We sell radio-controlled toys and want a toy quadcopter with a Wi-Fi camera, for children who fly at home and in the garden.
It will be sold with our existing 2.4 GHz hand controller.

1. Volume: 100,000 a year.
2. Size, ready to fly: at most 350 × 350 mm in plan and 80 mm high, to suit our box.
3. Mass, ready to fly: at most 180 g.
4. Thrust: at least 1.3 times its weight, so that it climbs briskly.
5. Flight time: at least 10 minutes on one charge.
6. Radio range: 50 m in the open.
7. Camera: our 3.7 V Wi-Fi module. Its board is 30 × 16 mm; on a flex hangs a camera 6 mm square with a 5 mm lens barrel. The user sets the view by hand, from level to at least 40° down.
8. Landing: it must survive a hard, flat landing of 60 N in all.
9. Walls: when it drifts against a flat wall from any side, the blades must not touch the wall.
10. Lights must show from ahead and from below.
11. Battery: rechargeable, and exchanged by an adult. Under EN 62115 it must be out of reach without a tool, and the cover's fasteners must stay with the cover.
12. Propellers: parents replace them with a small screwdriver and must be able to tell the types apart.
13. Motors must stop on a lost signal or a jammed rotor, and there must be a power control on top.

The maker is a general toy factory with moulding, printing, sewing, packing and assembly lines. Its suppliers cover sheet metal, wire, turned and headed parts, rubber, foam, electronics, motors and batteries.

**Design reasoning**

**What 10 minutes in the air demands**

The pieces add up to about 163 g: body mouldings 35, cell 29, electronics 13, arms 58, rotors 16, guards 12. Each rotor therefore carries 0.40 N in hover. The ideal power is T^1.5/√(2ρA), which is inversely proportional to the propeller's diameter.

| Drive | Result | Verdict |
|---|---|---|
| 65 mm propellers on the motor shafts | 134/65 = 2.1 times the hover power, about 6 minutes | too short |
| 134 mm propellers on the motor shafts | 7 mN m / 0.77 mN m per A = 9 A; the motor stalls at 3.7/0.47 = 7.9 A | cannot reach full thrust |
| 134 mm propellers, geared 5.5 to 1 | 1.38 A a motor in hover | chosen |

The cell is a 1,200 mAh lithium polymer pouch, 9 × 30 × 57 mm. Hover draws 4.8 A from it (4 × 1.38 A, switched on for 78% of the time, and about 0.5 A for the electronics), so 80% of the charge lasts 1.2 × 0.8/4.8 h = 12 minutes.

**Fitting four 134 mm discs into 350 mm**

The rotors stand on a 148 mm square, which leaves 14 mm between discs. Closed guard rings of 81 mm radius would overlap there. Moved apart they would still fit the box, but each rail would be 509 mm long instead of 124 mm, adding about 12 g in all. A flat wall only meets the outer side, so each rotor gets an 88° arc. Its outer face is 82 mm from the axis and the blade tip 67 mm.

A bump pushes the rail inward and bends its two struts up toward the blade. At an even depth of 3.2 mm, I estimate that 8 N, or a bump of 0.8 m/s on one guard, would bring them to it. The struts are therefore 6 mm deep at the pod, where the bending is greatest, and 3.2 mm at the rail. Stiffness goes with the cube of the depth: (6/3.2)³ = 6.6 times at the pod, and about 4 times over the whole strut. That allows at most about 32 N and 0.8 × √4 = 1.6 m/s, less in practice because the rail gives too, and so does the 4.6 mm deep band that carries the struts.

**Separate arms or one frame**

A one-piece frame would be a moulding about 175 mm square, and one broken arm would scrap it. I use separate two-shell arms that pass through notches in the body. One hand serves front left and rear right, the other hand the remaining two.

**Motor up, gear down**

With the motor below the gear, a 22.5 mm wheel would sit in the downwash just under the blades. I hang the motor pinion down in a 10 mm tower and put the wheel in a pod at the arm's end. The shaft rises past the motor to the propeller. The tower's head is slotted, because the motor turns 2² × 0.47 = 1.9 W into heat at full current.

**Torque for each rotor**

- Needed (estimated): 4.8 mN m in hover, 7 mN m at full throttle.
- Available: 0.77 × 2 A × 5.5 = 8.5 mN m before losses. The controller limits each motor to 2 A.
- Speed: (3.7 − 2 × 0.47)/0.00077 = 3,580 rad/s at the motor, or 6,200 rpm at the rotor before losses. I count on 6,100.
- Gears: module 0.4, 10 and 55 teeth, 13 mm centres. The tooth force is 7/11 = 0.64 N.
- Bearings: two 2 × 5 × 2.5 mm, 15 mm apart. The gear's hub passes the lift to the lower inner ring.

**A landing ends at the arm's root**

60 N is 15 N a foot. At about 67 mm from the root this makes 1.0 N m. The root is held by a screwed heel and a dowel at its floor and a screwed tab at its roof, 17 mm higher, so roof and floor each take about 60 N sideways.

The tab sits on a post 4 mm thick at its foot. Standing alone, the post would see 60 × 22/6.5 = 200 MPa, far beyond ABS at about 42. Ribs therefore join opposite posts across the body, and further ribs tie the front posts to the battery bay. The rear posts have no such tie: fore and aft they take 60 × sin 35° = 34 N, 17 mm above their footings, or 34 × 17/5.8 = 100 MPa without help from the rib across. At the front, 60 × sin 40° = 39 N acts 11.6 mm above the ties, which still makes 39 × 11.6/5.3 = 85 MPa without such help. How much the ribs across take off must be worked out; if too little, ribs fore and aft must be added at the rear and the ties raised at the front.

**Camera, battery and boards**

The camera sits in a 12.6 mm drum on two trunnions. An O-ring at each end gives friction, and a tail on the drum stops it at level and at 45° down.

The cell lies in a belly bay. Its door hooks in with four tongues and takes one captive M2 screw in a brass insert. The battery socket's leads lie in a loop, long enough to lift it 20 mm out of the belly.

The flight board lies above the bay. A tongue of the canopy presses its power switch, which resets the controller and so opens the motor switches.

Each arm's motor and lamp leads end in one keyed four-pole plug. Only the camera's flex crosses a moving joint. Two antennas end free under the canopy.

**Materials and processes at 100,000 a year**

| Pieces | Material | Process | What it asks of the shape |
|---|---|---|---|
| Lower body, canopy, trim, fascia, door | ABS | injection moulding | walls near 1 mm; 4° draft on the canopy, 6° on the belly |
| Arm tops and bottoms, two hands | ABS | injection moulding | 0.9 mm walls, parted at the seam |
| Camera shells and clamp | ABS | injection moulding | one shell shape used twice |
| Guards | PP | injection moulding | sections widest on the parting |
| Propellers, spinners | PP | injection moulding | side cores for cross hole and barbs |
| Gear, spacer / pinion | acetal / PA6 | injection moulding | even walls, central gate on the gears |
| Lamp lens | clear PC | injection moulding | flange for glue |
| Rotor shaft | stainless steel 304 | cold heading, drilling and tapping, then grinding | one diameter, two flats |
| Flight and lamp boards | FR4 | etched and reflowed | flat, most parts on pads |
| Cell pad, barometer foam | foam | die cutting | plain outlines |

Bought: motors, bearings, cell, camera module, connectors, switch, nose LED, O-rings, insert, washer and screws. One 1.7 × 5 mm screw serves 29 places.

**Assembly and repair**

1. Fit the camera and its clamp to the lower body.
2. Build each arm: bearings, motor, spindle, then the lower half with its lamp. Lower it on to the body and screw tab and heel.
3. Fit the flight board, plugs, Wi-Fi board and fascia, then close the canopy with four screws from below.
4. Add guards, spacers, propellers and spinners; last the cell and door.

To change a propeller, pull off the spinner and undo one M1.2 cross screw. The spindle then sinks 0.3 mm on to a fin and the gears stay in mesh. An arm comes off after the canopy, its plug and two screws; for a rear arm the flight board must be unscrewed too, as its edge overlaps the arm's dowel lobe by 0.3 mm.

**Check against the brief**

| Need | Verdict |
|---|---|
| 1 Volume | processes suit it; not costed |
| 2 Size | met: 318 × 317 × 72.3 mm over guards and spinners |
| 3 Mass | met on paper at about 163 g; to be weighed |
| 4 Thrust | about 240 g estimated, 1.5 times the weight; to be tested |
| 5 Flight time | 12 minutes worked out; to be tested |
| 6 Range | to be tested with your hand controller, whose radio protocol I still need from you |
| 7 Camera | met: level to 45° down |
| 8 Landing | not shown: all four posts to be worked out, then the whole to be tested |
| 9 Walls | not met yet: 15 mm in hand in a gentle touch, and struts sized for a bump on one guard, but the thin rail ends are neither worked out nor proved |
| 10 Lights | met: nose LED, and a lamp in each arm's floor |
| 11 Battery | tool and captive screw met; the rest of EN 62115 to be tested |
| 12 Propellers | met: one raised dot for clockwise, two for anticlockwise |
| 13 Stopping | power button met; lost signal and jam to be tested |

**Weak spots, of which I accept only the last**

- The four posts at the arms' roots aren't shown to bear a hard landing. They must be worked out with the ribs across, and stiffened fore and aft if need be.
- The guards aren't proved against a bump. The sum for the struts covers one guard, and leaves out its band in the pod's window: 32 N at the rail, 20 mm higher, would load that with 0.64 N m, and whether it holds is still to be worked out. Two guards that meet a wall squarely touch it with their thin rail ends, and how far these bend is still to be worked out. Before release, both bumps must be proved on a wall at the fastest drift measured in flight.
- Nothing but the dots prevents fitting a propeller of the wrong hand, which would push its corner down and tip the aircraft at take-off. This stays open: the shafts' flats and the propellers' bores must be made different for each hand.
- The arm roots keep about 0.4° of play in plan, which moves a rotor by about 0.5 mm, against 14 mm between discs.

design.py (build123d, millimetres) builds the pieces and their assembly, and ends with product, the parts list, where each made piece names the folder of its shop programs. Its other words: bodies: what moves as one, the first standing still; joins: how the copies of a body hold; joints: a tree, each at 0 in the pose drawn; holds_by: the pair that keeps a setting, or hand, or load; stops: copies that meet at the end of a range; couples: gears, screws, belts and cables; cables: drawn only; order: each copy with the way it comes from, and how far; show: about six seconds of the product at work; yearly: how many are made in a year; spec: the ratings, loads, sizes and flows of such a product; drives: what moves each axis; balances: it walks, flies, swims or balances. Part 1 of 2:

FILE: design.py
"""Toy Wi-Fi camera quadcopter with four geared rotors. The nose points to -y, the aircraft's left side to +x."""

import functools
import math

from build123d import *


# Airframe
ROTOR = 74  # each rotor axis, from both middle planes
FRONT_ANGLE, REAR_ANGLE = 40, 35  # the arms, off the x axis
WALL, ARM_WALL, SMALL_WALL = 1.0, 0.9, 1.2
GAP = 0.15  # between mouldings

# Shell screws, 1.7 thread-forming, and their bosses
SCREW_D, SCREW_L = 1.7, 5
PILOT_D, PILOT_DEEP, CLEAR_D = 1.35, 4.8, 1.9
BOSS_D, WELL_D, TUBE_D, SOCKET_DEEP = 3.5, 3.5, 5.5, 1

# Body. Plans are the left half at the seam: x, y, corner radius
SEAM_Z, BELLY_Z, BELLY_R, NOSE_LEAN = 33, 16.5, 2.5, 3
CANOPY_WALL, CANOPY_DRAFT, BELLY_DRAFT = 1.1, 4, 6
NOSE_Y, TAIL_Y = -62, 66.5
FRONT_PLAN = [(19, NOSE_Y, 5), (25.5, -54, 10), (27.5, -13.5, 5)]
WAIST = (22, -5, 0)
REAR_PLAN = [(22, 12, 4), (27, 26.5, 6), (21.4, 64.3, 5), (0, TAIL_Y, 60)]
SPINE_PLAN = [(19.8, -1.6, 4), (15.5, 25, 30), (13, 47, 4), (0, 48.6, 40)]
# Hood and spine: y, crown z, shoulder x, shoulder z, fall beyond the shoulder, depth of the crease inside it
HOOD = ((-66, 36.8, 13, 36.5, 0.2, 0), (-61, 41.6, 14, 40.8, 0.25, 0.1), (-55, 46.2, 16, 44.1, 0.4, 0.7), (-46, 49.8, 18, 46.8, 0.6, 1), (-34, 51.7, 19.5, 48.4, 0.78, 1),
        (-21, 52.2, 20.3, 49, 0.88, 0.7), (-9, 52.3, 19.8, 49.4, 0.95, 0.1), (3, 52.2, 16.5, 50.4, 1.1, 0), (18, 51.7, 14.3, 50.3, 1.1, 0), (34, 51, 13, 49.9, 1, 0), (51, 50, 12, 49, 0.9, 0))
EDGE_R = 0.9
ROOF_SPACING = [-31, -25.5, -20.5, -16.5, -13, -6.5, 0, 6.5, 13, 16.5, 20.5, 25.5, 31]  # of the points across a roof
# Rear deck, in the same columns
DECK_Z = 47
DECK = tuple((y, z, x, z, fall, 0) for y, z, x, fall in (
    (-14, 45, 18.5, 0.7), (-2, 45, 18.5, 0.7), (9, 45.2, 18.5, 0.65), (20, 46.1, 20, 0.55), (31, DECK_Z, 21, 0.5), (41, DECK_Z, 20.3, 0.5),
    (50, DECK_Z, 19.2, 0.5), (57, DECK_Z, 18.2, 0.5), (62, 46.7, 17.5, 0.5), (66, 45.2, 17, 0.5), (69, 43.4, 16.5, 0.5)))
HAUNCH_TIP, WAIST_STEP = (17, 1, 0), 1.7  # the deck's flanks run on into the spine, above a lower ledge at the waist
SPINE_BEAD = 0.8  # round the spine's foot
WINDOW_PLAN = [(13.5, 22, 0), (17.2, 36, 8), (15.5, 56.8, 2.5), (0, 58, 40)]
BUTTON_Y, BUTTON_R, BUTTON_NECK, BUTTON_ROOT, BUTTON_SLOT = 13, 4.9, 2.2, 24, 0.8
CANOPY_SCREWS = [((side * x, y), z) for x, y, z in ((17, -48.5, 39.4), (8, 59.8, 40.7)) for side in (1, -1)]  # place, z of the boss's end
TRIM_SCREW, TRIM_PAD = (0, 40), 1.6
TRIM_Z = DECK_Z - CANOPY_WALL - 0.1  # top of the trim

# Fascia
FASCIA_W, FASCIA_H, FASCIA_DEEP, FASCIA_TONGUE = 34.6, 6.3, 2.9, 1.8
EYE_X, EYE_W, EYE_H, EYE_PROUD = 11.7, 8.4, 5.4, 1.8
SLOTS, SLOT_W, SLOT_H, SLAT = 4, 14, 0.4, 0.94  # the slats are thicker than the slots, so that they fill
RIM_W, RIM_PROUD = 0.7, 0.5
FASCIA_AT = (0, NOSE_Y - 0.1, SEAM_Z + FASCIA_H / 2)

# Camera drum
CAMERA_Y, CAMERA_Z, DRUM_R, DRUM_HALF = -52.5, 22.6, 6.3, 5.4
ARCH_HALF, ARCH_Z, ARCH_R = 6.2, 27.2, 4
GROOVE_ANGLES, GROOVE_W, GROOVE_DEEP = (40, 58), 0.6, 0.25  # across the drum, from its lens
TILT = 45
TRUNNION_D, TRUNNION_END, TAIL_R, TAIL_HALF = 3, 8.2, 8.3, 1.4
LENS_D, HOLDER, HOLDER_L, HOLDER_BACK = 5, 6, 3.5, 2.5
SADDLE_Z, SADDLE_X, SADDLE_END = ARCH_Z - ARCH_R, 7.6, CAMERA_Y + 8
CLAMP_Z = CAMERA_Z + TRUNNION_D / 2 + 0.1
CLAMP_ROOF = CAMERA_Z + TAIL_R * math.sin(math.radians(TILT)) + TAIL_HALF * math.cos(math.radians(TILT))
CLAMP_SCREWS = [(10.8, -48.3), (-10.8, -48.3)]
NOSE_LED = (0, CAMERA_Y - 0.3, FASCIA_AT[2])

# Cell bay under the belly, for a 903055 pouch cell with its protection board
CELL_T, CELL_W, CELL_L, CELL_Y = 9, 30, 57, 1.5
BAY_Z, BAY_FRONT, BAY_STEP, BAY_END, DOOR_LAP = 27.9, -27.5, 33.5, 52, 1.4
BAY_HALF, POCKET_HALF, STOP_Y = 15.9, 10.5, CELL_Y + CELL_L / 2 + 0.3  # the plug's pocket has two stops that keep the cell off the door's tongues
BAY_PLAN = [(BAY_HALF, BAY_FRONT, 1.2), (BAY_HALF, BAY_STEP, 0.5), (POCKET_HALF, BAY_STEP, 1.2), (POCKET_HALF, BAY_END, 1.2)]
DOOR_PLAN = [(4.7, -37.3, 2), (8.5, BAY_FRONT - DOOR_LAP, 2), (17, BAY_FRONT - DOOR_LAP, 2), (17, BAY_STEP + DOOR_LAP, 1), (11.7, BAY_STEP + DOOR_LAP, 0.6), (11.7, BAY_END + DOOR_LAP, 1.5)]
DOOR_SLIDE, TONGUE_W = 1.9, 3
TONGUES = [(side * x, wall) for x, wall in ((6.7, BAY_END), (13.7, BAY_STEP)) for side in (1, -1)]
DOOR_SCREW, DOOR_SCREW_D, DOOR_SCREW_L, INSERT_D, INSERT_L = (0, -32.5), 2, 8, 3, 4  # captive M2 in a brass insert
NECK_D, THREAD_L, WASHER_D, WASHER_T = 1.4, 2.5, 4, 0.5  # a retaining washer rides on its neck
CUP_D, CUP_Z, HEAD_WELL_D = 7, BELLY_Z + 2.7, 4.5  # sinks its head
INSERT_Z = CUP_Z - WALL + DOOR_SCREW_L - THREAD_L  # undone, the thread drops 1.5 clear of the insert
PAD_T, PAD_W, PAD_L, PAD_R = 2, 16, 30, 2
POWER_W, POWER_H, POWER_L, POWER_GRIP = 6.3, 3.5, 6.5, 5  # BT2.0 socket, and its plug's grip
POWER_X, POWER_Y, POWER_Z = (POWER_GRIP - POWER_L) / 2, 45.3, BELLY_Z + WALL + POWER_H / 2  # the pair lies across the pocket
LEAD_D, LEAD_GRIPS = 1.3, [(-4, POWER_Y - 1.5), (-4, POWER_Y + 1.5)]

# Boards
BOARD_W, BOARD_FRONT, BOARD_REAR, BOARD_T, BOARD_Z, BOARD_HOLE = 35, -22, 29, 1.0, 34, 2.0
BOARD_TOP = BOARD_Z + BOARD_T
BOARD_SCREWS = [(14, -9.5), (-14, -9.5), (14, 16.5), (-14, 16.5)]
SOCKET_X, SOCKET_W, SOCKET_L, SOCKET_H, SOCKET_PITCH = 11.3, 9.9, 7.6, 4.8, 2  # JST PH, four poles, side entry
PLUG_OUT, PLUG_Z = 2, 2.6
SOCKETS = [(SOCKET_X, BOARD_FRONT, 0), (SOCKET_X, BOARD_REAR, 180), (-SOCKET_X, BOARD_REAR, 180), (-SOCKET_X, BOARD_FRONT, 0)]
GH_W, GH_L, GH_H, GH_PITCH, GH_OUT, GH_Y = 9.5, 4.05, 4.25, 1.25, 2.5, BOARD_FRONT + 0.8  # JST GH, five poles, side entry, for the camera
POWER_PADS = [(-2.3, 25.5), (2.3, 25.5)]
ANTENNA_PAD = (-15.7, -1.8)
BAROMETER, FOAM_W, FOAM_T, FOAM_R, FOAM_FITTED = (9.5, 10), 6, 4, 1, 3
SWITCH_H, SWITCH_TRAVEL, PLUNGER_PLAY = 5, 0.25, 0.3
WIFI_W, WIFI_L, WIFI_T, WIFI_Y, WIFI_Z = 30, 16, 0.8, -35.2, 40
FLEX_Y = WIFI_Y - 4
WIFI_SCREWS = [(12.3, WIFI_Y), (-12.3, WIFI_Y)]

# Arm. Its origin is on the floor under the rotor, x points outward, and +y is the side that reaches further into the body
ARM_SEAM, ARM_FLOOR, ARM_BEVEL, ARM_DRAFT = 31, 23, 1.2, 2
SEAM_GROOVE = 0.3
BEAM = [(-78, 11, 7.8, 38.6, 42.4), (-12, 6.3, 3.7, 35.2, 38)]  # x, half width, half width of the top, z of the bevel, z of the top
ROOT_X, ROOT_SKEW = -66.5, 36
ROOT_PLANE = Plane(Location((ROOT_X, 0, 0), (0, 0, ROOT_SKEW)))  # its y runs along the slanted root
# The root is held at three points of that plane: a screwed heel and a dowel at its floor, and a screwed tab at its roof
HEEL, DOWEL, TAB = (-2.3, -9.5), (-0.6, 9), (-3.2, -4.2)
HEEL_H, DOWEL_D, DOWEL_L, POST_Z = 5.5, 3, 2.2, 40
POST_CORE_D, POST_CORE_Z = 1.8, 25.5  # the tall posts are cored from the belly
GATEWAY, GATEWAY_Z = (-2, 6), 38  # for the leads
FRONT_BRACE, REAR_BRACE = 1.3, 1.6  # the walls from post to post across the body
FRONT_CROSSING, REAR_CROSSING = (-73.5, -56.5), (-68, -55.5)  # where its two sides pass the body's wall
POCKETS, POCKET_RIM, POCKET_DEEP = [(-60, -43.5), (-39.5, -23.5)], 1.6, 1
ARM_SCREWS = [((-26.5, 0), 32.1), ((-52, 0), 33.8)]  # place, z of the boss's end
POD_R, POD_FLOOR, POD_RIM_Z, POD_RIM_R, POD_TOP = 13.3, 20, 34.4, 1.2, 38.2
POD_TAIL_X, POD_TAIL_R = -18.5, 4.5
VENT_AT, VENT_ANGLES, VENT_L, VENT_W = 8.7, (0, 95, -95), 7, 5.2
TOWER_Z, TOWER_R, TOWER_FOOT_R, HOUSING_Z, HOUSING_R = 52.7, 5, 5.9, 46, 4.3
FOOT_TOP, FOOT_SOLE = (-4, 11.6, 5.2), (-3, 4.8, 2.4)  # x from, x to, half width
LUG_X, LUG_R, LUG_Z, EAR_T = 15.1, 1.9, 27.6, 1.6
GUARD_SCREW_D, GUARD_SCREW_L = 1.4, 10
LAMP_X, LAMP_Z, LAMP_L, LAMP_W, LAMP_T, LAMP_PEG = -39, 26.5, 16, 8, 0.8, 6
LAMP_PADS = [(-3, 2.6), (-3, -2.6)]
PANE_L, PANE_W = 6, 4
DOT_D, DOT_H, DOT_PITCH, ARM_DOT_X, BLADE_DOT_X = 1.2, 0.25, 2.2, -32, 14  # one under clockwise arms and blades, two under the others

# Drive
MODULE, GEAR_TEETH, PINION_TEETH, SHIFT, BACKLASH = 0.4, 55, 10, 0.35, 0.1
MOTOR_X = -MODULE * (GEAR_TEETH + PINION_TEETH) / 2
MOTOR_D, MOTOR_L, MOTOR_SHAFT_D, MOTOR_SHAFT_L, MOTOR_Z = 8, 20, 1, 5, 28
GEAR_Z, GEAR_W, PINION_Z, PINION_W = 24, 2.2, 23.2, 3.8
BEARING_D, BEARING_BORE, BEARING_W = 5, 2, 2.5  # MR52ZZ
LOWER_BEARING_Z, UPPER_BEARING_Z, END_FLOAT = 28.5, HOUSING_Z - BEARING_W, 0.3
CRUSH, CRUSH_DRAFT, CRUSH_DEEP = 0.05, 0.01, 0.5  # crush ribs of the motor's and bearings' seats: bite at the mouth, its growth inward, depth of their section
SHAFT_D, SHAFT_Z, SHAFT_TOP, KNURL_L = 2, 22.5, 67, 4.5
FLATS_Z, FLATS_W = 62.5, 1.5
CROSS_Z, CROSS_D, CROSS_PITCH, CROSS_L, CROSS_SEAT = 65, 1.2, 0.25, 4, 1.8

# Propeller and spinner
SPACER_D, STEM_Z, STEM_D, HUB_Z, HUB_TOP, HUB_D, POST_D = 4.3, 49.3, 5.4, 58, 63, 9.2, 4
SKIRT_D, SKIRT_BORE, SKIRT_Z, SKIRT_PLAY = 6.6, 5.1, 60.5, 0.08
LEG_W, LEG_Z, LEG_SLIT, BARB, LEDGE_Z = 2.2, 58.3, 0.6, 0.42, 59.5  # the spinner's two snap legs
SPINNER_TOP = 72.3
BLADE_PLAN = [(2, -2.6, 0), (9, -5.2, 8), (21.5, -11.5, 1.5), (66.5, -4.7, 1.5), (67, 4.7, 2), (21.5, 9.3, 14), (2, 2.9, 0)]
# Blade sections: x, height on the blade's axis, slope, half span, thickness
BLADE = [(1, 61, 0.4, 7, 1.7), (10, 60.6, 0.43, 10, 1.4), (22, 60.3, 0.39, 13.5, 1.15), (45, 60.4, 0.29, 11, 1), (69, 60.5, 0.19, 7.5, 0.9)]
CAMBER, BLADE_EDGE = 0.012, 0.6

# Guard
BAND_R, BAND_H, BAND_ANGLE = POD_R + 1.6, 4.6, 43
BAND_T = 3.6  # it plugs through the pod's wall
STRUT_ROOT, STRUT_ANGLE, STRUT_W, STRUT_H = (12, 7.8), 25.3, 3.9, (6, 3.2)  # its depth at the pod and at the rail
STRUT = [(-0.3, 30.2), (35, 36.2), (66.6, 50.3)]  # along it, z; it starts in the band, clear of the pod
# Rail: angle, radius, z, height, thickness
RAIL = [(0, 81, 50.5, 4.4, 2), (9, 81, 50.5, 4.4, 2), (18, 81, 50.4, 4.3, 2), (26, 81, 50.4, 4, 2), (32, 81.2, 51.3, 3.6, 2), (37, 81.8, 53.5, 3, 1.9), (41, 82.7, 56.6, 2.2, 1.7), (44, 83.5, 59.7, 1.5, 1.4)]
BALL_D = 3.5

# The four arms: name, x, y, heading, hand (1 turns clockwise seen from above), and the angle at which its propeller stands
ARMS = [("front left", ROTOR, -ROTOR, -FRONT_ANGLE, 1, -14), ("rear left", ROTOR, ROTOR, REAR_ANGLE, -1, -9),
        ("rear right", -ROTOR, ROTOR, 180 - REAR_ANGLE, 1, 40), ("front right", -ROTOR, -ROTOR, 180 + FRONT_ANGLE, -1, -2)]
ARM_PLACES = [Location((x, y, 0), (0, 0, heading)) for _, x, y, heading, _, _ in ARMS]
ROTOR_PLACES = [Location((x, y, 0), (0, 0, angle)) for _, x, y, _, _, angle in ARMS]
CAMERA_PLACE = Location((0, CAMERA_Y, CAMERA_Z), (TILT, 0, 0))  # tilted fully down
CROSSINGS = [FRONT_CROSSING, REAR_CROSSING, REAR_CROSSING, FRONT_CROSSING]
UP = (Align.CENTER, Align.CENTER, Align.MIN)


def tan(degrees):
    return math.tan(math.radians(degrees))


def on_arm(k, x, y, z):
    """A point of arm k in the aircraft's frame."""
    return tuple((ARM_PLACES[k] * Pos(x, y * ARMS[k][4], z)).position)


def on_root(at):
    """A point of the root's plane in the arm's frame."""
    return tuple(ROOT_PLANE.from_local_coords(at))[:2]


HEELS, DOWELS, POSTS = ([on_arm(k, *on_root(at), 0)[:2] for k in range(4)] for at in (HEEL, DOWEL, TAB))


# Shapes that several pieces use

def both_sides(half):
    """A whole outline from its half at +x."""
    return [*half, *((-x, y, r) for x, y, r in reversed(half) if x)]


def rectangle(x0, x1, y0, y1, r=0):
    return [(x0, y0, r), (x1, y0, r), (x1, y1, r), (x0, y1, r)]


def inset(corners, by):
    """An anticlockwise outline moved inward."""
    moved = []
    for before, (x, y, r), after in zip([corners[-1], *corners], corners, [*corners[1:], corners[0]]):
        a, b = Vector(x - before[0], y - before[1]).normalized(), Vector(after[0] - x, after[1] - y).normalized()
        step = Vector(-a.Y - b.Y, a.X + b.X) * (by / (1 + a.dot(b)))
        moved.append((x + step.X, y + step.Y, r and max(r - math.copysign(1, a.cross(b).Z) * by, 0.2)))
    return moved


def outline(corners, plane=Plane.XY):
    """A sketch through corners x, y, radius."""
    with BuildSketch(plane) as sketch:
        Polygon(*[(x, y) for x, y, _ in corners], align=None)
        for x, y, r in corners:
            if r:
                fillet(sketch.vertices().sort_by_distance((x, y, 0))[0], r)
    return sketch.sketch


def drafted(corners, z0, z1, draft=1, plane=Plane.XY):
    """A prism that has this outline at z0 and narrows toward z1."""
    with BuildPart() as prism:
        loft([outline(corners, plane.offset(z0)), outline(inset(corners, abs(z1 - z0) * tan(draft)), plane.offset(z1))], ruled=True)
    return prism.part


def peg(at, z0, z1, d, draft=0.7):
    """A round boss or core pin, d across at its free end z1 and thicker toward its root z0."""
    plane = Plane((*at, z0), z_dir=(0, 0, z1 - z0))
    high = abs(z1 - z0)
    return Solid.make_cone(d / 2 + high * tan(draft), d / 2, high, plane) if draft else Solid.make_cylinder(d / 2, high, plane)


def pilot(at, z, way, d=PILOT_D, deep=PILOT_DEEP):
    """The cored hole of a thread-forming screw that enters at z, with its lead-in."""
    return peg(at, z - way, z + way * deep, d - 0.05, 0.6).fuse(peg(at, z - way * 0.1, z + way * 0.3, d, 35))


def screw_well(at, mouth, seat):
    """The well in which a screw's head sits, cored from below."""
    return peg(at, mouth - 1, seat, WELL_D, 0.6)


def screw_seat(at, z):
    """The socket that centres a boss standing at z, and the screw's hole under it."""
    return peg(at, z + SOCKET_DEEP + 0.1, z, BOSS_D + 0.2, 5).fuse(peg(at, z + 0.5, z - WALL - 0.5, CLEAR_D, 0))


def rib(a, b, z0, z1, thick):
    """A wall from a to b that is rooted at z0, and has this thickness at its free edge z1."""
    a, b, half = Vector(a), Vector(b), thick / 2 + abs(z1 - z0) * tan(0.6)
    return drafted(rectangle(0, (b - a).length, -half, half), z0, z1, 0.6, Plane(a, x_dir=b - a, z_dir=(0, 0, 1)))


def hand_dots(hand, x, z):
    """The raised dots that pair a propeller with its arm, under a face at z."""
    return [peg((x + n * DOT_PITCH, 0), z + 0.5, z - DOT_H, DOT_D, 5) for n in range(1 if hand > 0 else 2)]


def revolved(profile):
    """A turned shape from its points radius, z."""
    with BuildPart() as shape:
        with BuildSketch(Plane.XZ):
            Polygon(*profile, align=None)
        revolve(axis=Axis.Z)
    return shape.part


# Arms

def beam_sizes(x):
    (x0, *root), (x1, *end) = BEAM
    return [a + (b - a) * (x - x0) / (x1 - x0) for a, b in zip(root, end)]


def beam_side(x, up, past):
    """One side of the arm's upper or lower section, from past the seam to its top or floor."""
    half, top_half, bevel_z, top_z = beam_sizes(x)
    lean = lambda z: half - (z - ARM_SEAM) * up * tan(ARM_DRAFT)
    start = ARM_SEAM - up * past
    if up > 0:
        return [(lean(start), start, 0), (lean(bevel_z), bevel_z, 0.8), (top_half, top_z, 0.8)]
    return [(lean(start), start, 0), (lean(ARM_FLOOR + ARM_BEVEL), ARM_FLOOR + ARM_BEVEL, 0.8), (half - 1.3 * ARM_BEVEL, ARM_FLOOR, 0.8)]


def beam_section(x_long, x_short, up, wall, past):
    corners = [*beam_side(x_long, up, past), *((-y, z, r) for y, z, r in reversed(beam_side(x_short, up, past)))]
    return inset([(y, z, 0 if wall else r) for y, z, r in corners[::up]], wall)


def beam(up, wall=0.0):
    """The arm's beam above (1) or below (-1) its seam; with a wall, the room inside, which runs past the seam and the root."""
    past = wall and wall + 1
    with BuildPart() as shape:
        loft([outline(beam_section(x, x, up, wall, past), Plane.YZ.offset(x)) for x in (BEAM[0][0] - wall, BEAM[1][0])], ruled=True)
    return shape.part


def arm_notch(k, up):
    """The opening through which arm k passes the canopy (1) or the lower body (-1)."""
    crossing = CROSSINGS[k][::ARMS[k][4]]
    return ARM_PLACES[k] * Solid.extrude(outline(beam_section(*crossing, up, -GAP, 3), Plane.YZ.offset(-77)).face(), (28, 0, 0))


def teardrop(r, tail_x, tail_r, z):
    """A circle round the rotor axis, drawn out toward a second one."""
    sin = (r - tail_r) / -tail_x
    cos = math.sqrt(1 - sin * sin)
    a, b = (-r * sin, r * cos), (tail_x - tail_r * sin, tail_r * cos)
    with BuildSketch(Plane.XY.offset(z)) as sketch:
        with BuildLine():
            ThreePointArc((a[0], -a[1]), (r, 0), a)
            Line(a, b)
            ThreePointArc(b, (tail_x - tail_r, 0), (b[0], -b[1]))
            Line((b[0], -b[1]), (a[0], -a[1]))
        make_face()
    return sketch.sketch


def pod_plan(z, less):
    return teardrop(POD_R - less, POD_TAIL_X, POD_TAIL_R - less, z)


def pod_cap(wall=0.0):
    """The pod above the seam: a rim, and a low roof with two facets."""
    start, rim_z = ARM_SEAM - bool(wall), POD_RIM_Z - 0.6 * wall
    lean = lambda z: wall + (z - ARM_SEAM) * tan(ARM_DRAFT)
    with BuildPart() as cap:
        loft([pod_plan(start, lean(start)), pod_plan(rim_z, lean(rim_z)), teardrop(8.8 - 0.3 * wall, POD_TAIL_X + 2, 2.4 - 0.3 * wall, POD_TOP - wall)], ruled=True)
        if not wall:
            fillet(cap.edges().filter_by(Plane.XY).group_by(Axis.Z)[1], POD_RIM_R)
        for angle in (47, -47):
            facet = Plane(Rot(0, 0, angle) * Pos(POD_R - 0.6, 0, POD_RIM_Z - 0.1) * Rot(0, 37, 0))
            split(bisect_by=facet.offset(-wall), keep=Keep.BOTTOM)
    return cap.part


def pod_cup(wall=0.0):
    """The pod below the seam; its floor rises toward the beam."""
    start, floor = ARM_SEAM + bool(wall), POD_FLOOR + wall
    lean = lambda z: wall + (ARM_SEAM - z) * tan(ARM_DRAFT)
    with BuildPart() as cup:
        loft([pod_plan(start, lean(start)), pod_plan(floor, lean(floor))], ruled=True)
        split(bisect_by=Plane((-14, 0, POD_FLOOR), z_dir=(0.37, 0, 1)).offset(wall), keep=Keep.TOP)
        if not wall:
            fillet([e for e in cup.edges() if e.bounding_box().max.Z < POD_FLOOR + 4 and e.bounding_box().size.X > 0.1], 0.6)
    return cup.part


def foot(wall=0.0):
    plan = lambda x0, x1, half: inset(rectangle(x0, x1, -half, half, 1.3), wall)
    with BuildPart() as shape:
        loft([outline(plan(*FOOT_SOLE), Plane.XY.offset(1.5 * wall)), outline(plan(*FOOT_TOP), Plane.XY.offset(POD_FLOOR + 0.3 + wall))], ruled=True)
    return shape.part


def pocket(x0, x1, grow=0.0):
    """A slanted recess in the beam's top; grown, the wall that follows it inside."""
    rise = (BEAM[1][4] - BEAM[0][4]) / (BEAM[1][0] - BEAM[0][0])
    top = Plane((0, 0, beam_sizes(0)[3]), x_dir=(1, 0, rise), z_dir=(-rise, 0, 1))
    w0, w1, skew = beam_sizes(x0)[1] - POCKET_RIM, beam_sizes(x1)[1] - POCKET_RIM + 0.2, 0.6
    corners = [(x0 + skew * w0, -w0, 1.2), (x1 + skew * w1, -w1, 1.2), (x1 - skew * w1, w1, 1.2), (x0 - skew * w0, w0, 1.2)]
    return drafted(inset(corners, -grow), 0.3, -POCKET_DEEP - grow, 15, top)


def lug_plan():
    """The lug, the guard's eye and the ear, one above the other at the pod's outer end."""
    return rectangle(POD_R - 0.8, LUG_X + LUG_R, -LUG_R, LUG_R, 1.5)


def root_cut():
    """All that lies beyond the arm's slanted root."""
    return ROOT_PLANE * Solid.make_box(30, 60, 50, Plane((-30, -30, 0)))


def bulkhead(root_z, edge_z):
    """The wall that closes a shell just inside the root."""
    return rib(on_root((0.8, -16)), on_root((0.8, 16)), root_z, edge_z, ARM_WALL)


def root_lobe(at, d, z0, z1):
    """A lobe that reaches from the bulkhead round a point of the root's plane."""
    (x, y), r = at, d / 2
    return drafted([(x - r, y - r, r - 0.1), (1, y - r, 0), (1, y + r, 0), (x - r, y + r, r - 0.1)], z0, z1, 0.6, ROOT_PLANE)


def guard_window(z):
    """The opening for the guard's band, from the seam to z."""
    corners = [Vector(r, 0).rotate(Axis.Z, side * BAND_ANGLE) for r, side in ((9, -1), (23, -1), (23, 1), (9, 1))]
    return drafted(inset([(corner.X, corner.Y, 0) for corner in corners], -0.2), ARM_SEAM + math.copysign(0.5, ARM_SEAM - z), z)


def tower_slots():
    """The four slots in the motor tower's head, which cool the motor and pass its leads."""
    slots = [rectangle(MOTOR_X - 1.2, MOTOR_X + 1.2, 3.5, 7), rectangle(MOTOR_X - 1.2, MOTOR_X + 1.2, -7, -3.5),
             rectangle(MOTOR_X - 7, MOTOR_X - 2.9, -1.3, 1.3), rectangle(MOTOR_X + 3.5, MOTOR_X + 7, -0.9, 0.9)]
    return [drafted(slot, TOWER_Z + 1, z) for slot, z in zip(slots, (46.2, 46.2, 45.2, 44.5))]


def crush_ribs(angles, r, start, grip, end):
    """Pointed ribs round a part of radius r, which flatten before their bore's wall yields. They rise from z = start, and bite from grip to end."""
    crest = ((r + CRUSH_DEEP / 2, start), (r - CRUSH, grip), (r - CRUSH - CRUSH_DRAFT, end))
    with BuildPart() as ridge:
        loft([outline([(x, 0, 0), (x + CRUSH_DEEP, -CRUSH_DEEP, 0), (x + CRUSH_DEEP, CRUSH_DEEP, 0)], Plane.XY.offset(z)) for x, z in crest], ruled=True)
    return [Rot(0, 0, angle) * ridge.part for angle in angles]


def bearing_seat(z, way):
    """The seat of an MR52 bearing whose outer face lies at z, with its lead-in and three crush ribs."""
    r = BEARING_D / 2 - 0.01
    with BuildPart() as seat:
        add(revolved([(0, z - way), (r + 0.25, z - way), (r + 0.25, z), (r + 0.005, z + way * 0.3), (r - 0.02, z + way * BEARING_W), (0, z + way * BEARING_W)]))
        add(crush_ribs((0, 120, 240), r, z, z + way * 0.9, z + way * 3), mode=Mode.SUBTRACT)
    return seat.part


def arm_top_room(wall):
    with BuildPart() as room:
        add([beam(1, wall), pod_cap(wall)])
        add([pocket(*span, wall) for span in POCKETS], mode=Mode.SUBTRACT)
    return room.part


@functools.cache
def make_arm_top_cw():
    with BuildPart() as top:
        add([beam(1), pod_cap()])
        add([pocket(*span) for span in POCKETS], mode=Mode.SUBTRACT)
        # Motor tower and bearing housing
        with BuildSketch(Plane.XY.offset(POD_TOP - 2.2)):
            with Locations((MOTOR_X - 0.75, 0)):
                Circle(TOWER_FOOT_R)
        with BuildSketch(Plane.XY.offset(TOWER_Z)):
            with Locations((MOTOR_X, 0)):
                Circle(TOWER_R)
        loft(ruled=True)
        fillet(top.edges().group_by(Axis.Z)[-1], 0.5)
        with BuildPart() as housing:
            loft([teardrop(HOUSING_R, MOTOR_X, HOUSING_R + 0.9, POD_TOP - 1.5), teardrop(HOUSING_R - 0.6, MOTOR_X, HOUSING_R + 0.3, HOUSING_Z)], ruled=True)
            fillet(housing.edges().group_by(Axis.Z)[-1], 0.4)
        # Ear for the guard's screw
        add(drafted(lug_plan(), ARM_SEAM, ARM_SEAM + EAR_T, 2))
        add(peg((LUG_X, 0), ARM_SEAM - 1, ARM_SEAM + 3, GUARD_SCREW_D + 0.1, 0), mode=Mode.SUBTRACT)
        add(guard_window(LUG_Z + BAND_H + 0.05).cut(drafted(inset(lug_plan(), -0.3), ARM_SEAM + EAR_T, ARM_SEAM - 1, 2)), mode=Mode.SUBTRACT)
        # The room inside, less the screw bosses and the bulkhead with its gateway
        end_wall = bulkhead(TOWER_Z - 9, ARM_SEAM + GAP).cut(drafted(rectangle(-2, 4, *GATEWAY), ARM_SEAM - 1, GATEWAY_Z, 2, ROOT_PLANE))
        add(arm_top_room(ARM_WALL).cut(end_wall, *(peg(at, TOWER_Z, z, BOSS_D) for at, z in ARM_SCREWS)), mode=Mode.SUBTRACT)
        add([pilot(at, z, 1) for at, z in ARM_SCREWS], mode=Mode.SUBTRACT)
        add([peg((0, 0), POD_TOP - 0.5, LOWER_BEARING_Z, BEARING_D + 2 * WALL, 1.2), peg((MOTOR_X, 0), POD_TOP - 0.3, MOTOR_Z + 1, MOTOR_D + 2.4, 1.2)])
        add(drafted(rectangle(-7.6, -3.7, -3, 3, 0.6), POD_TOP - 2, HOUSING_Z - WALL, 2), mode=Mode.SUBTRACT)
        # Bearing seats and the shaft's bore
        add([bearing_seat(LOWER_BEARING_Z, 1), bearing_seat(HOUSING_Z, -1), peg((0, 0), LOWER_BEARING_Z, HOUSING_Z, 3.9, 0.6)], mode=Mode.SUBTRACT)
        # Split sleeve that grips the 8 x 20 motor against a shoulder, and the channel for its leads
        r, seat = MOTOR_D / 2, MOTOR_Z + MOTOR_L
        bore = [(0, MOTOR_Z), (r + 0.5, MOTOR_Z), (r + 0.5, MOTOR_Z + 1), (r + 0.27, MOTOR_Z + 1.3), (r + 0.03, seat - 2.5), (r - 0.02, seat), (r - 0.8, seat), (r - 0.9, TOWER_Z - WALL), (0, TOWER_Z - WALL)]
        with BuildPart(mode=Mode.PRIVATE) as sleeve:
            add(revolved(bore))
            add(crush_ribs((45, 135, 225, 315), r, MOTOR_Z + 3, MOTOR_Z + 6, seat), mode=Mode.SUBTRACT)
        add(Pos(MOTOR_X, 0) * sleeve.part, mode=Mode.SUBTRACT)
        add(drafted(rectangle(MOTOR_X - 5.3, MOTOR_X - 3, -1.3, 1.3), MOTOR_Z, seat - 2), mode=Mode.SUBTRACT)
        add(drafted(rectangle(MOTOR_X - 5.9, MOTOR_X - 3, -1.35, 1.35), MOTOR_Z, POD_TOP - 0.5), mode=Mode.SUBTRACT)
        add(tower_slots(), mode=Mode.SUBTRACT)
        # Vents over the gear
        with BuildSketch(Plane.XY.offset(ARM_SEAM + 1)):
            with Locations(*[Rot(0, 0, angle) * Pos(VENT_AT, 0) for angle in VENT_ANGLES]):
                RectangleRounded(VENT_W, VENT_L, VENT_W / 2 - 0.3)
        extrude(amount=8, mode=Mode.SUBTRACT)
        add(root_cut(), mode=Mode.SUBTRACT)
        # Tab with the socket for the body's post
        add(root_lobe(TAB, TUBE_D, POST_Z - SOCKET_DEEP, POST_Z + SMALL_WALL))
        add([peg(on_root(TAB), POST_Z - SOCKET_DEEP - 0.1, POST_Z, BOSS_D + 0.1, 6), peg(on_root(TAB), POST_Z - 1, POST_Z + 2, CLEAR_D, 0)], mode=Mode.SUBTRACT)
    return top.part


def make_arm_top_ccw():
    with BuildPart() as top:
        add(make_arm_top_cw())
        mirror(about=Plane.XZ, mode=Mode.REPLACE)
    return top.part


def arm_bottom_room(wall):
    with BuildPart() as room:
        add([beam(-1, wall), pod_cup(wall), foot(wall)])
    return room.part


@functools.cache
def arm_bottom():
    with BuildPart() as bottom:
        add([beam(-1), pod_cup(), foot(), drafted(lug_plan(), LUG_Z, POD_FLOOR)])
        add(drafted(rectangle(-90, 20, -20, 20), ARM_SEAM - SEAM_GROOVE, ARM_SEAM + 0.5, 0).cut(arm_bottom_room(SEAM_GROOVE)), mode=Mode.SUBTRACT)
        # The room inside, less the bulkhead, the heel's rib and the fin on which the spindle stands while its propeller is fitted
        ribs = [bulkhead(ARM_FLOOR, ARM_SEAM - 0.5), rib(on_root((0.5, HEEL[1])), ARM_SCREWS[1][0], ARM_FLOOR, ARM_SEAM - 0.5, ARM_WALL),
                rib((FOOT_TOP[0], 0), (0.6, 0), 0, SHAFT_Z - END_FLOAT, ARM_WALL)]
        add(arm_bottom_room(ARM_WALL).cut(*ribs), mode=Mode.SUBTRACT)
        add(guard_window(LUG_Z), mode=Mode.SUBTRACT)
        add(pilot((LUG_X, 0), LUG_Z, -1, 0.8 * GUARD_SCREW_D, 5.7), mode=Mode.SUBTRACT)
        add(root_cut(), mode=Mode.SUBTRACT)
        # Screw tubes
        add([peg(at, ARM_FLOOR + 0.5, z + SOCKET_DEEP, TUBE_D) for at, z in ARM_SCREWS])
        add([screw_well(at, ARM_FLOOR, z - WALL) for at, z in ARM_SCREWS] + [screw_seat(at, z) for at, z in ARM_SCREWS], mode=Mode.SUBTRACT)
        # Rib that keeps the motor up in its sleeve
        add(drafted(rectangle(MOTOR_X - 5.2, MOTOR_X - 2.95, -0.7, 0.7), POD_FLOOR + 1.6, MOTOR_Z - GAP, 0.6))
        # Heel with its spigot, and the dowel
        add([root_lobe(HEEL, BOSS_D + 0.2, ARM_FLOOR, ARM_FLOOR + HEEL_H), peg(on_root(HEEL), ARM_FLOOR + 0.5, ARM_FLOOR - SOCKET_DEEP, BOSS_D)])
        add(pilot(on_root(HEEL), ARM_FLOOR - SOCKET_DEEP, 1), mode=Mode.SUBTRACT)
        add([root_lobe(DOWEL, DOWEL_D + 0.2, ARM_FLOOR, ARM_FLOOR + HEEL_H), peg(on_root(DOWEL), ARM_FLOOR + 0.5, ARM_FLOOR - DOWEL_L, DOWEL_D)])
        # Lamp window, and the stepped pegs of the lamp board
        add(drafted(rectangle(LAMP_X - PANE_L / 2, LAMP_X + PANE_L / 2, -PANE_W / 2, PANE_W / 2, 1), ARM_FLOOR + 2, ARM_FLOOR - 1, 0), mode=Mode.SUBTRACT)
        for at in ((LAMP_X - LAMP_PEG, 0), (LAMP_X + LAMP_PEG, 0)):
            add([peg(at, ARM_FLOOR + 0.5, LAMP_Z, 2.4), peg(at, LAMP_Z - 0.1, LAMP_Z + 1.5, 1.3, 2)])
    return bottom.part


def make_arm_bottom_cw():
    with BuildPart() as bottom:
        add([arm_bottom(), *hand_dots(1, ARM_DOT_X, ARM_FLOOR)])
    return bottom.part


def make_arm_bottom_ccw():
    with BuildPart() as bottom:
        add(arm_bottom())
        mirror(about=Plane.XZ, mode=Mode.REPLACE)
        add(hand_dots(-1, ARM_DOT_X, ARM_FLOOR))
    return bottom.part


def make_lamp_lens():
    """A pane that fills the arm's window, under a flange"""
    with BuildPart() as lens:
        with BuildSketch():
            RectangleRounded(PANE_L - 0.2, PANE_W - 0.2, 1)
        extrude(amount=ARM_WALL)
        chamfer(lens.edges().group_by(Axis.Z)[0], 0.3)
        with BuildSketch(Plane.XY.offset(ARM_WALL)):
            RectangleRounded(PANE_L + 2, PANE_W + 2, 1.5)
        extrude(amount=WALL)
        with BuildSketch(Plane.XY.offset(ARM_WALL + WALL)):
            RectangleRounded(PANE_L - 1.6, PANE_W - 1.4, 0.6)
        extrude(amount=-0.8, mode=Mode.SUBTRACT)
    return lens.part


def make_lamp_board():
    """Its LED side is up here and faces down in the arm"""
    with BuildPart() as board:
        with BuildSketch():
            RectangleRounded(LAMP_L, LAMP_W, 1)
            with GridLocations(2 * LAMP_PEG, 0, 2, 1):
                Circle(0.75, mode=Mode.SUBTRACT)
        extrude(amount=LAMP_T)
    return board.part


# Drive

def gear_outline(teeth, shift, start):
    """Involute teeth of 20 degrees, the first at the angle start."""
    pitch = MODULE * teeth / 2
    base, tip, root = pitch * math.cos(math.radians(20)), pitch + MODULE * (0.95 + shift), pitch - MODULE * (1.35 - shift)
    involute = lambda r: math.tan(a := math.acos(min(base / r, 1))) - a
    thick = MODULE * (math.pi / 2 + 2 * shift * tan(20)) - BACKLASH / 2
    half = lambda r: thick / (2 * pitch) + involute(pitch) - involute(r)
    radii = [root + (tip - root) * k / 4 for k in range(5)]
    point = lambda n, side, r: Vector(r, 0).rotate(Axis.Z, start + 360 * n / teeth + side * math.degrees(half(r)))
    with BuildSketch() as sketch:
        with BuildLine():
            for n in range(teeth):
                Spline(*[point(n, -1, r) for r in radii])
                Line(point(n, -1, tip), point(n, 1, tip))
                Spline(*[point(n, 1, r) for r in reversed(radii)])
                Line(point(n, 1, root), point(n + 1, -1, root))
        make_face()
    return sketch.sketch


def make_gear():
    """Six spokes; its hub carries the thrust into the lower bearing's inner ring"""
    top, bore = LOWER_BEARING_Z, SHAFT_D / 2 - 0.025
    with BuildPart() as gear:
        extrude(Plane.XY.offset(GEAR_Z) * gear_outline(GEAR_TEETH, -SHIFT, 180 + 180 / GEAR_TEETH), amount=GEAR_W)
        with BuildSketch(Plane.XY.offset(GEAR_Z)):
            Circle(9.1)
            Circle(2.6, mode=Mode.SUBTRACT)
            with PolarLocations(0, 3):
                Rectangle(20, 1.1, mode=Mode.SUBTRACT)
        extrude(amount=GEAR_W, mode=Mode.SUBTRACT)
        add(revolved([(0, SHAFT_Z), (2, SHAFT_Z), (2.1, GEAR_Z), (2.1, GEAR_Z + GEAR_W), (2, top - 0.8), (1.45, top), (0, top)]))
        add(revolved([(0, SHAFT_Z), (bore, SHAFT_Z), (bore, top - 0.3), (bore + 0.15, top), (0, top)]), mode=Mode.SUBTRACT)
    return gear.part


def make_pinion():
    """Pressed on the knurl of the motor's 1 mm shaft"""
    top, bore = PINION_Z + PINION_W, MOTOR_SHAFT_D / 2 - 0.01
    with BuildPart() as pinion:
        extrude(Plane.XY.offset(PINION_Z) * gear_outline(PINION_TEETH, SHIFT, 0), amount=PINION_W)
        add(revolved([(0, PINION_Z), (bore, PINION_Z), (bore, top - 0.3), (bore + 0.15, top), (0, top)]), mode=Mode.SUBTRACT)
    return pinion.part


def beside_flats(play=0.0):
    """What the shaft's two flats leave free."""
    return [Solid.make_box(4, 2, SHAFT_TOP - FLATS_Z, Plane((-2, side * (FLATS_W / 2 + play + 1) - 1, FLATS_Z))) for side in (1, -1)]


def make_rotor_shaft():
    with BuildPart() as shaft:
        with Locations((0, 0, SHAFT_Z)):
            Cylinder(SHAFT_D / 2, SHAFT_TOP - SHAFT_Z, align=UP)
        chamfer(shaft.edges().filter_by(GeomType.CIRCLE), 0.2)
        add(beside_flats(), mode=Mode.SUBTRACT)
        with Locations((0, 0, CROSS_Z)):
            Cylinder(CROSS_D / 2, 2 * SHAFT_D, rotation=(90, 0, 0), mode=Mode.SUBTRACT)
    return shaft.part


def make_spacer():
    """Stands on the upper bearing's inner ring, under the propeller."""
    bore, r, top = SHAFT_D / 2 + 0.08, SPACER_D / 2, STEM_Z - END_FLOAT
    return revolved([(bore + 0.1, HOUSING_Z), (1.5, HOUSING_Z), (r - 0.05, HOUSING_Z + 0.4), (r, top), (bore, top), (bore, HOUSING_Z + 0.3)])


def blade_line(row, y):
    _, z, slope, _, _ = row
    return z + slope * y - CAMBER * y * y


def blade(hand):
    """One blade along +x; its high, leading edge is at -y for a clockwise rotor."""
    with BuildPart() as shape:
        for row in BLADE:
            x, _, _, span, thick = row
            face = lambda side: [(-hand * y, blade_line(row, y) + side * t / 2) for y, t in ((-span, BLADE_EDGE), (0, thick), (span, BLADE_EDGE))]
            with BuildSketch(Plane.YZ.offset(x)):
                with BuildLine():
                    upper, lower = Spline(*face(1)), Spline(*face(-1))
                    Line(upper @ 0, lower @ 0)
                    Line(upper @ 1, lower @ 1)
                make_face()
        loft()
        extrude(outline([(x, -hand * y, r) for x, y, r in BLADE_PLAN][::-hand]), amount=SPINNER_TOP, dir=(0, 0, 1), mode=Mode.INTERSECT)
    return shape.part


def leg_slots(r0, r1, z0, z1, wide=LEG_W + 0.4):
    """Two opposite pieces of a ring, across the blades."""
    with BuildPart() as slots:
        add(revolved([(r0, z0), (r1, z0), (r1, z1), (r0, z1)]))
        Box(wide, 2 * HUB_D, SPINNER_TOP, align=UP, mode=Mode.INTERSECT)
    return slots.part


def ledge_windows():
    """Cored from under the hub, up to the ledges that the spinner's barbs catch."""
    return leg_slots(STEM_D / 2 + 0.05, SKIRT_D / 2 + BARB + SKIRT_PLAY, HUB_Z - 1, LEDGE_Z)


def propeller_bore():
    r = SHAFT_D / 2 + 0.02
    return revolved([(0, STEM_Z), (r + 0.4, STEM_Z), (r + 0.13, STEM_Z + 0.4), (r, CROSS_Z - 3), (r, SHAFT_TOP), (0, SHAFT_TOP)]).cut(*beside_flats(0.03))


def propeller(hand):
    stem, hub, post = STEM_D / 2, HUB_D / 2, POST_D / 2
    with BuildPart() as prop:
        add(revolved([(0, STEM_Z), (stem - 0.3, STEM_Z), (stem - 0.1, STEM_Z + 0.3), (stem + 0.05, HUB_Z), (hub - 0.8, HUB_Z), (hub - 0.05, HUB_Z + 0.8), (hub, SKIRT_Z), (hub - 0.03, HUB_TOP), (0, HUB_TOP)]))
        with PolarLocations(0, 2):
            add(blade(hand).fuse(*hand_dots(hand, BLADE_DOT_X, BLADE[1][1] - BLADE[1][4] / 2 - 0.1)))
        # Groove for the spinner's skirt, slots and ledges for its legs, and the post with the cross screw's seat
        groove = SKIRT_D / 2 + SKIRT_PLAY
        add([peg((0, 0), HUB_TOP + 1, SKIRT_Z - 0.2, 2 * groove, 0), leg_slots(0, groove, LEG_Z - 0.2, HUB_TOP), ledge_windows()], mode=Mode.SUBTRACT)
        add(peg((0, 0), HUB_Z - 0.5, SHAFT_TOP, POST_D))
        with Locations((0, hand * (CROSS_SEAT + 1), CROSS_Z - 1.3)):
            Box(POST_D, 2, 5, align=UP, mode=Mode.SUBTRACT)
        with Locations((0, 0, CROSS_Z)):
            Cylinder(CROSS_D / 2 + 0.05, 2 * post + 1, rotation=(90, 0, 0), mode=Mode.SUBTRACT)
        add(propeller_bore(), mode=Mode.SUBTRACT)
    return prop.part


def make_propeller_cw():
    return propeller(1)


def make_propeller_ccw():
    return propeller(-1)


def make_spinner():
    """Two barbed legs snap into the hub; their steep flanks let go at 5 to 10 N. It also keeps the cross screw from backing out."""
    r, skirt, bore = HUB_D / 2, SKIRT_D / 2, SKIRT_BORE / 2
    with BuildPart() as spinner:
        with BuildSketch(Plane.XZ):
            with BuildLine():
                Polyline((bore - 0.05, CROSS_Z + 1), (bore + 0.03, LEG_Z), (skirt, LEG_Z), (skirt, HUB_TOP), (r - 0.2, HUB_TOP), (r, HUB_TOP + 0.2))
                Spline((r, HUB_TOP + 0.2), (4.2, 66.5), (2.9, 69.6), (1.2, 71.8), (0, SPINNER_TOP), tangents=((-0.03, 1), (-1, 0)))
                Line((0, SPINNER_TOP), (0, SPINNER_TOP - 1.5))
                Spline((0, SPINNER_TOP - 1.5), (1.9, 69), (bore - 0.05, CROSS_Z + 1), tangents=((1, 0), (0.1, -1)))
            make_face()
        revolve(axis=Axis.Z)
        # The skirt is cut back and slit, which leaves the legs
        add(revolved([(0, LEG_Z), (skirt, LEG_Z), (skirt + BARB, LEDGE_Z - 0.45), (skirt + BARB, LEDGE_Z - 0.25), (skirt, LEDGE_Z + 0.02), (0, LEDGE_Z + 0.02)]) & leg_slots(skirt - 0.3, r, LEG_Z, HUB_TOP, LEG_W))
        beside = leg_slots(0, r, LEG_Z - 1, HUB_TOP, LEG_W + 2 * LEG_SLIT).fuse(peg((0, 0), LEG_Z - 1, SKIRT_Z, HUB_D, 0))
        add(beside.cut(leg_slots(0, r + 1, LEG_Z - 2, HUB_TOP + 1, LEG_W)), mode=Mode.SUBTRACT)
    return spinner.part


# Guard

def bar_section(plane, wide, high):
    """A six-sided section that is widest on the parting line."""
    w, h, lean = wide / 2, high / 2, high * tan(3) / 2
    with BuildSketch(plane) as sketch:
        Polygon((w, 0), (w - lean, h), (lean - w, h), (-w, 0), (lean - w, -h), (w - lean, -h), align=None)
        fillet([v for v in sketch.vertices() if abs(v.Y) > h / 2], 0.25 * min(wide, high))
    return sketch.sketch


def strut_path(side):
    along = Vector(1, 0).rotate(Axis.Z, side * STRUT_ANGLE)
    return Edge.make_three_point_arc(*(Vector(STRUT_ROOT[0], side * STRUT_ROOT[1], z) + along * s for s, z in STRUT))


def rail_point(angle, radius, z):
    return Vector(radius, 0, z).rotate(Axis.Z, angle)


def make_guard():
    inner, top = BAND_R - BAND_T, LUG_Z + BAND_H
    rows = [(-angle, *rest) for angle, *rest in RAIL[:0:-1]] + RAIL
    with BuildPart() as guard:
        loft([bar_section(Plane(rail_point(a, r, z), Vector(1, 0).rotate(Axis.Z, a), Vector(0, -1).rotate(Axis.Z, a)), thick, high) for a, r, z, high, thick in rows])
        with Locations(*[rail_point(*row[:3]) for row in (rows[0], rows[-1])]):
            Sphere(BALL_D / 2)
        for side in (1, -1):
            path, across = strut_path(side), Vector(0, 1).rotate(Axis.Z, side * STRUT_ANGLE)
            loft([bar_section(Plane(path @ t, across, across.cross(Vector(0, 0, 1))), STRUT_W, STRUT_H[0] + (STRUT_H[1] - STRUT_H[0]) * t) for t in (0, 0.25, 0.5, 0.75, 1)])
        # The band that is shut in the pod's window, and the eye between lug and ear
        with BuildSketch(Plane.XZ.rotated((0, 0, -BAND_ANGLE))):
            Polygon((inner + 0.5, LUG_Z), (BAND_R - 0.1, LUG_Z), (BAND_R, STRUT[0][1]), (BAND_R - 0.1, top), (inner + 0.5, top), (inner + 0.1, top - 0.4), (inner, STRUT[0][1]), (inner + 0.1, LUG_Z + 0.4), align=None)
        revolve(axis=Axis.Z, revolution_arc=2 * BAND_ANGLE)
        add(drafted(inset(lug_plan(), -0.3), LUG_Z, ARM_SEAM))
        add(drafted(rectangle(inner - 1, LUG_X + 2 * LUG_R, -LUG_R - 0.5, LUG_R + 0.5), top + 1, ARM_SEAM, 2), mode=Mode.SUBTRACT)
        add(peg((LUG_X, 0), LUG_Z - 1, ARM_SEAM + 1, GUARD_SCREW_D + 0.1, 0), mode=Mode.SUBTRACT)
    return guard.part

# Body

@functools.cache
def roof(rows, wall):
    """All that lies under a smooth roof through rows of y, crown z, shoulder x, shoulder z, fall and crease."""
    with BuildPart() as shape:
        for k, (y, crown, x, z, fall, crease) in enumerate(rows):
            before, after = rows[max(k - 1, 0)], rows[min(k + 1, len(rows) - 1)]
            drop = wall * math.hypot(1, (after[1] - before[1]) / (after[0] - before[0]))
            x, top = x - wall * (math.hypot(1, fall) - 1) / fall, lambda share: crown - drop - (crown - z) * share ** 2
            half = [(x + run, z - drop - run * fall) for run in (12, 7.5, 3.5)] + [(x, z - drop - 0.45 * fall)] + [(at, top(at / x) - dip) for at, dip in ((x - 3.5, crease), (x / 2.5, 0))]
            points = [*half, (0, top(0)), *((-at, high) for at, high in reversed(half))]
            with BuildSketch(Plane.XZ.offset(-y)):
                with BuildLine():
                    add(Edge.make_spline([Vector(point) for point in points], parameters=ROOF_SPACING))
                    Polyline(points[-1], (points[-1][0], 20), (points[0][0], 20), points[0])
                make_face()
        loft()
    return shape.part


def canopy_wall(half, wall, grow=0.0):
    below = bool(wall)
    return drafted(inset(both_sides(half), wall - grow - below * tan(CANOPY_DRAFT)), SEAM_Z - below, 54, CANOPY_DRAFT)


def crowned(walls, top, wall):
    """Side walls cut off by a roof; outside, the edge between them is rounded."""
    with BuildPart() as shape:
        add(walls)
        add(top, mode=Mode.INTERSECT)
        if not wall:
            sides = [f for f in shape.faces() if f.bounding_box().min.Z < SEAM_Z + 0.1 < f.bounding_box().max.Z]
            fillet([e for f in sides for e in f.edges() if e.bounding_box().min.Z > SEAM_Z + 1], EDGE_R)
    return shape.part


@functools.cache
def hood(wall=0.0):
    return crowned(canopy_wall(FRONT_PLAN + SPINE_PLAN, wall), roof(HOOD, wall), wall)


@functools.cache
def deck(wall=0.0):
    x, y, _ = REAR_PLAN[0]
    haunches = crowned(canopy_wall([HAUNCH_TIP, *REAR_PLAN], wall), roof(DECK, wall), wall)
    waist = crowned(canopy_wall([(x, -10, 0), (x, y + 5, 0)], wall), Pos(0, 0, -WAIST_STEP) * roof(DECK, wall), wall)
    return haunches.fuse(waist)


def fascia_notch():
    half = FASCIA_W / 2 + 0.1
    corners = [(half + 0.15, SEAM_Z - 2, 0), (half - 0.05, SEAM_Z + FASCIA_H + 0.05, 2)]
    return Solid.extrude(outline(both_sides(corners), Plane.XZ.offset(3 - NOSE_Y)).face(), (0, 3 + FASCIA_DEEP, 0))


def button_outline(grow):
    with BuildSketch(Plane.XY.offset(DECK_Z)) as sketch:
        with Locations((0, BUTTON_Y)):
            Circle(BUTTON_R + grow)
            Rectangle(2 * (BUTTON_NECK + grow), BUTTON_ROOT - BUTTON_Y, align=(Align.CENTER, Align.MIN))
    return sketch.sketch


def power_mark():
    """The broken ring and bar that the finger feels on the button."""
    with BuildPart() as mark:
        with BuildSketch(Plane.XY.offset(DECK_Z)):
            with Locations((0, BUTTON_Y)):
                Circle(3.3)
                Circle(2.5, mode=Mode.SUBTRACT)
                Rectangle(2.8, 4, align=(Align.CENTER, Align.MIN), mode=Mode.SUBTRACT)
            with Locations((0, BUTTON_Y + 1.8)):
                SlotOverall(5, 0.8, rotation=90)
        extrude(amount=7)
        add(roof(HOOD, 0.2), mode=Mode.SUBTRACT)
    return mark.part


@functools.cache
def make_canopy():
    window = drafted(both_sides(WINDOW_PLAN), DECK_Z + 1, DECK_Z - 3, 3).cut(canopy_wall(FRONT_PLAN + SPINE_PLAN, 0, SPINE_BEAD))
    # Screw bosses, the trim's boss, the button's plunger and the tube that holds the barometer's foam
    posts = [peg(at, 54, z, BOSS_D) for at, z in CANOPY_SCREWS] + [peg(TRIM_SCREW, 54, TRIM_Z, BOSS_D), peg((0, BUTTON_Y), 54, BOARD_TOP + SWITCH_H + PLUNGER_PLAY, 2.2, 0.6)]
    foam_top, tube = BOARD_TOP + FOAM_FITTED, FOAM_W - 0.4
    posts.append(peg(BAROMETER, 54, foam_top, tube, 0.6).cut(peg(BAROMETER, foam_top - 1, 55, tube - 2 * WALL - 0.1, 0.6)))
    with BuildPart() as canopy:
        add(deck())
        add(window, mode=Mode.SUBTRACT)
        add(hood())
        add(hood(CANOPY_WALL).fuse(deck(CANOPY_WALL)), mode=Mode.SUBTRACT)
        add([post & roof(HOOD if post.center().Y < SPINE_PLAN[-1][1] else DECK, CANOPY_WALL / 2) for post in posts])
        add([pilot(at, z, 1) for at, z in CANOPY_SCREWS] + [pilot(TRIM_SCREW, TRIM_Z, 1, deep=3.9)], mode=Mode.SUBTRACT)
        add([fascia_notch(), *(arm_notch(k, 1) for k in range(4))], mode=Mode.SUBTRACT)
        extrude(button_outline(BUTTON_SLOT) - button_outline(0), amount=7, mode=Mode.SUBTRACT)
        add(power_mark(), mode=Mode.SUBTRACT)
    return canopy.part


def make_rear_trim():
    """The dark floor of the window round the spine; two notches clock it on the canopy's rear bosses."""
    (front, z, *_), (y1, *_) = DECK[3:5]
    low = TRIM_Z - (DECK_Z - z)
    with BuildPart() as trim:
        with BuildSketch(Plane.YZ):
            Polygon((front, low - SMALL_WALL), (y1, TRIM_Z - SMALL_WALL), (62, TRIM_Z - SMALL_WALL), (62, TRIM_Z), (y1, TRIM_Z), (front, low), align=None)
        extrude(amount=25, both=True)
        plan = both_sides([(8, 27, 2), (10, front + 0.5, 1), (15.5, front + 0.5, 1), (18.6, 36, 8), (16.6, 58.3, 3), (0, 59.3, 0)])
        extrude(outline(plan), amount=54, mode=Mode.INTERSECT)
        add(peg(TRIM_SCREW, TRIM_Z - 0.5, TRIM_Z - TRIM_PAD, 4.5))
        add([peg(at, 54, SEAM_Z, BOSS_D + 0.6, 0) for at, _ in CANOPY_SCREWS[2:]] + [peg(TRIM_SCREW, 54, SEAM_Z, CLEAR_D, 0)], mode=Mode.SUBTRACT)
    return trim.part


@functools.cache
def tub(wall=0.0):
    """The lower body's outside; with a wall, the room in it."""
    rim = inset(both_sides([*FRONT_PLAN, WAIST[:2] + (3,), *REAR_PLAN]), wall)
    floor = [(x, y + NOSE_LEAN * (y < -50), r) for x, y, r in inset(rim, (SEAM_Z - BELLY_Z) * tan(BELLY_DRAFT))]
    with BuildPart() as shape:
        loft([outline(floor, Plane.XY.offset(BELLY_Z + wall)), outline(rim, Plane.XY.offset(SEAM_Z + 0.2 * wall))], ruled=True)
        fillet(shape.edges().group_by(Axis.Z)[0], BELLY_R - wall)
    return shape.part


def bay(grow=0.0):
    stop = [(POCKET_HALF + 1.1, BAY_STEP, 0), (POCKET_HALF + 1.1, STOP_Y, 0.4), (POCKET_HALF, STOP_Y, 0.4)]
    plan = BAY_PLAN if grow else [*BAY_PLAN[:2], *stop, BAY_PLAN[-1]]
    return drafted(inset(both_sides(plan), -grow), BELLY_Z + grow / 2, BAY_Z + grow)


def door_rebate(grow=0.0):
    plan = [(x, y - DOOR_SLIDE * (y < 0), r) for x, y, r in DOOR_PLAN]
    (x, y), start = DOOR_SCREW, BELLY_Z - 0.2 + 0.7 * grow
    slot = lambda r: inset(rectangle(x - r, x + r, y - r - DOOR_SLIDE, y + r, r - 0.1), -grow)
    cup, neck = drafted(slot(CUP_D / 2 + 0.3), start + 0.5, CUP_Z + grow, 2), drafted(slot(WASHER_D / 2 + 0.35), start + 1, INSERT_Z - WASHER_T + grow)
    return drafted(inset(both_sides(plan), -grow), start, BELLY_Z + WALL + grow, 2).fuse(cup, neck)


def camera_arch():
    corners = [(ARCH_HALF + 0.1, BELLY_Z - 1, 0), (ARCH_HALF - 0.05, ARCH_Z, ARCH_R)]
    return Solid.extrude(outline(both_sides(corners), Plane.XZ.offset(3 - NOSE_Y)).face(), (0, SADDLE_END - 1.2 - NOSE_Y + 3, 0))


def bay_notches(reach=3.3):
    """Openings in the bay's rear walls for the door's tongues, reach deep."""
    return [drafted(rectangle(x - TONGUE_W / 2 - 0.25, x + TONGUE_W / 2 + 0.25, wall - 1, wall + reach), BELLY_Z + WALL, BELLY_Z + 2.8 * WALL, 0) for x, wall in TONGUES]


def lead_hatch():
    """Passes the power socket through the pocket's roof; its leads are then pushed into two slots that grip them."""
    hatch = rectangle(POWER_X - 0.4, POWER_X + POWER_L + 0.4, POWER_Y - POWER_W / 2 - 0.4, POWER_Y + POWER_W / 2 + 0.4, 0.4)
    half = LEAD_D / 2 - 0.05
    slots = [rectangle(x - half, POWER_X, y - half, y + half, half - 0.1) for x, y in LEAD_GRIPS]
    first, *others = (drafted(plan, BAY_Z - 0.5, BAY_Z + WALL + 0.5, 0) for plan in (hatch, *slots))
    return first.fuse(*others)


def root_footing(k):
    """What arm k's root stands on: a rib from its post to its heel's tube and on to the side wall, and the socket of its dowel."""
    floor, side = BELLY_Z + WALL / 2, on_arm(k, *on_root((8, HEEL[1])), 0)[:2]
    return rib(POSTS[k], HEELS[k], floor, ARM_FLOOR - GAP, 2).fuse(rib(HEELS[k], side, floor, ARM_FLOOR - GAP, SMALL_WALL), peg(DOWELS[k], floor, ARM_FLOOR, DOWEL_D + 2 * WALL))


def belly_wells():
    return [screw_well(at, BELLY_Z, z - WALL) for at, z in CANOPY_SCREWS] + [screw_well(at, BELLY_Z, ARM_FLOOR - SOCKET_DEEP - WALL) for at in HEELS]
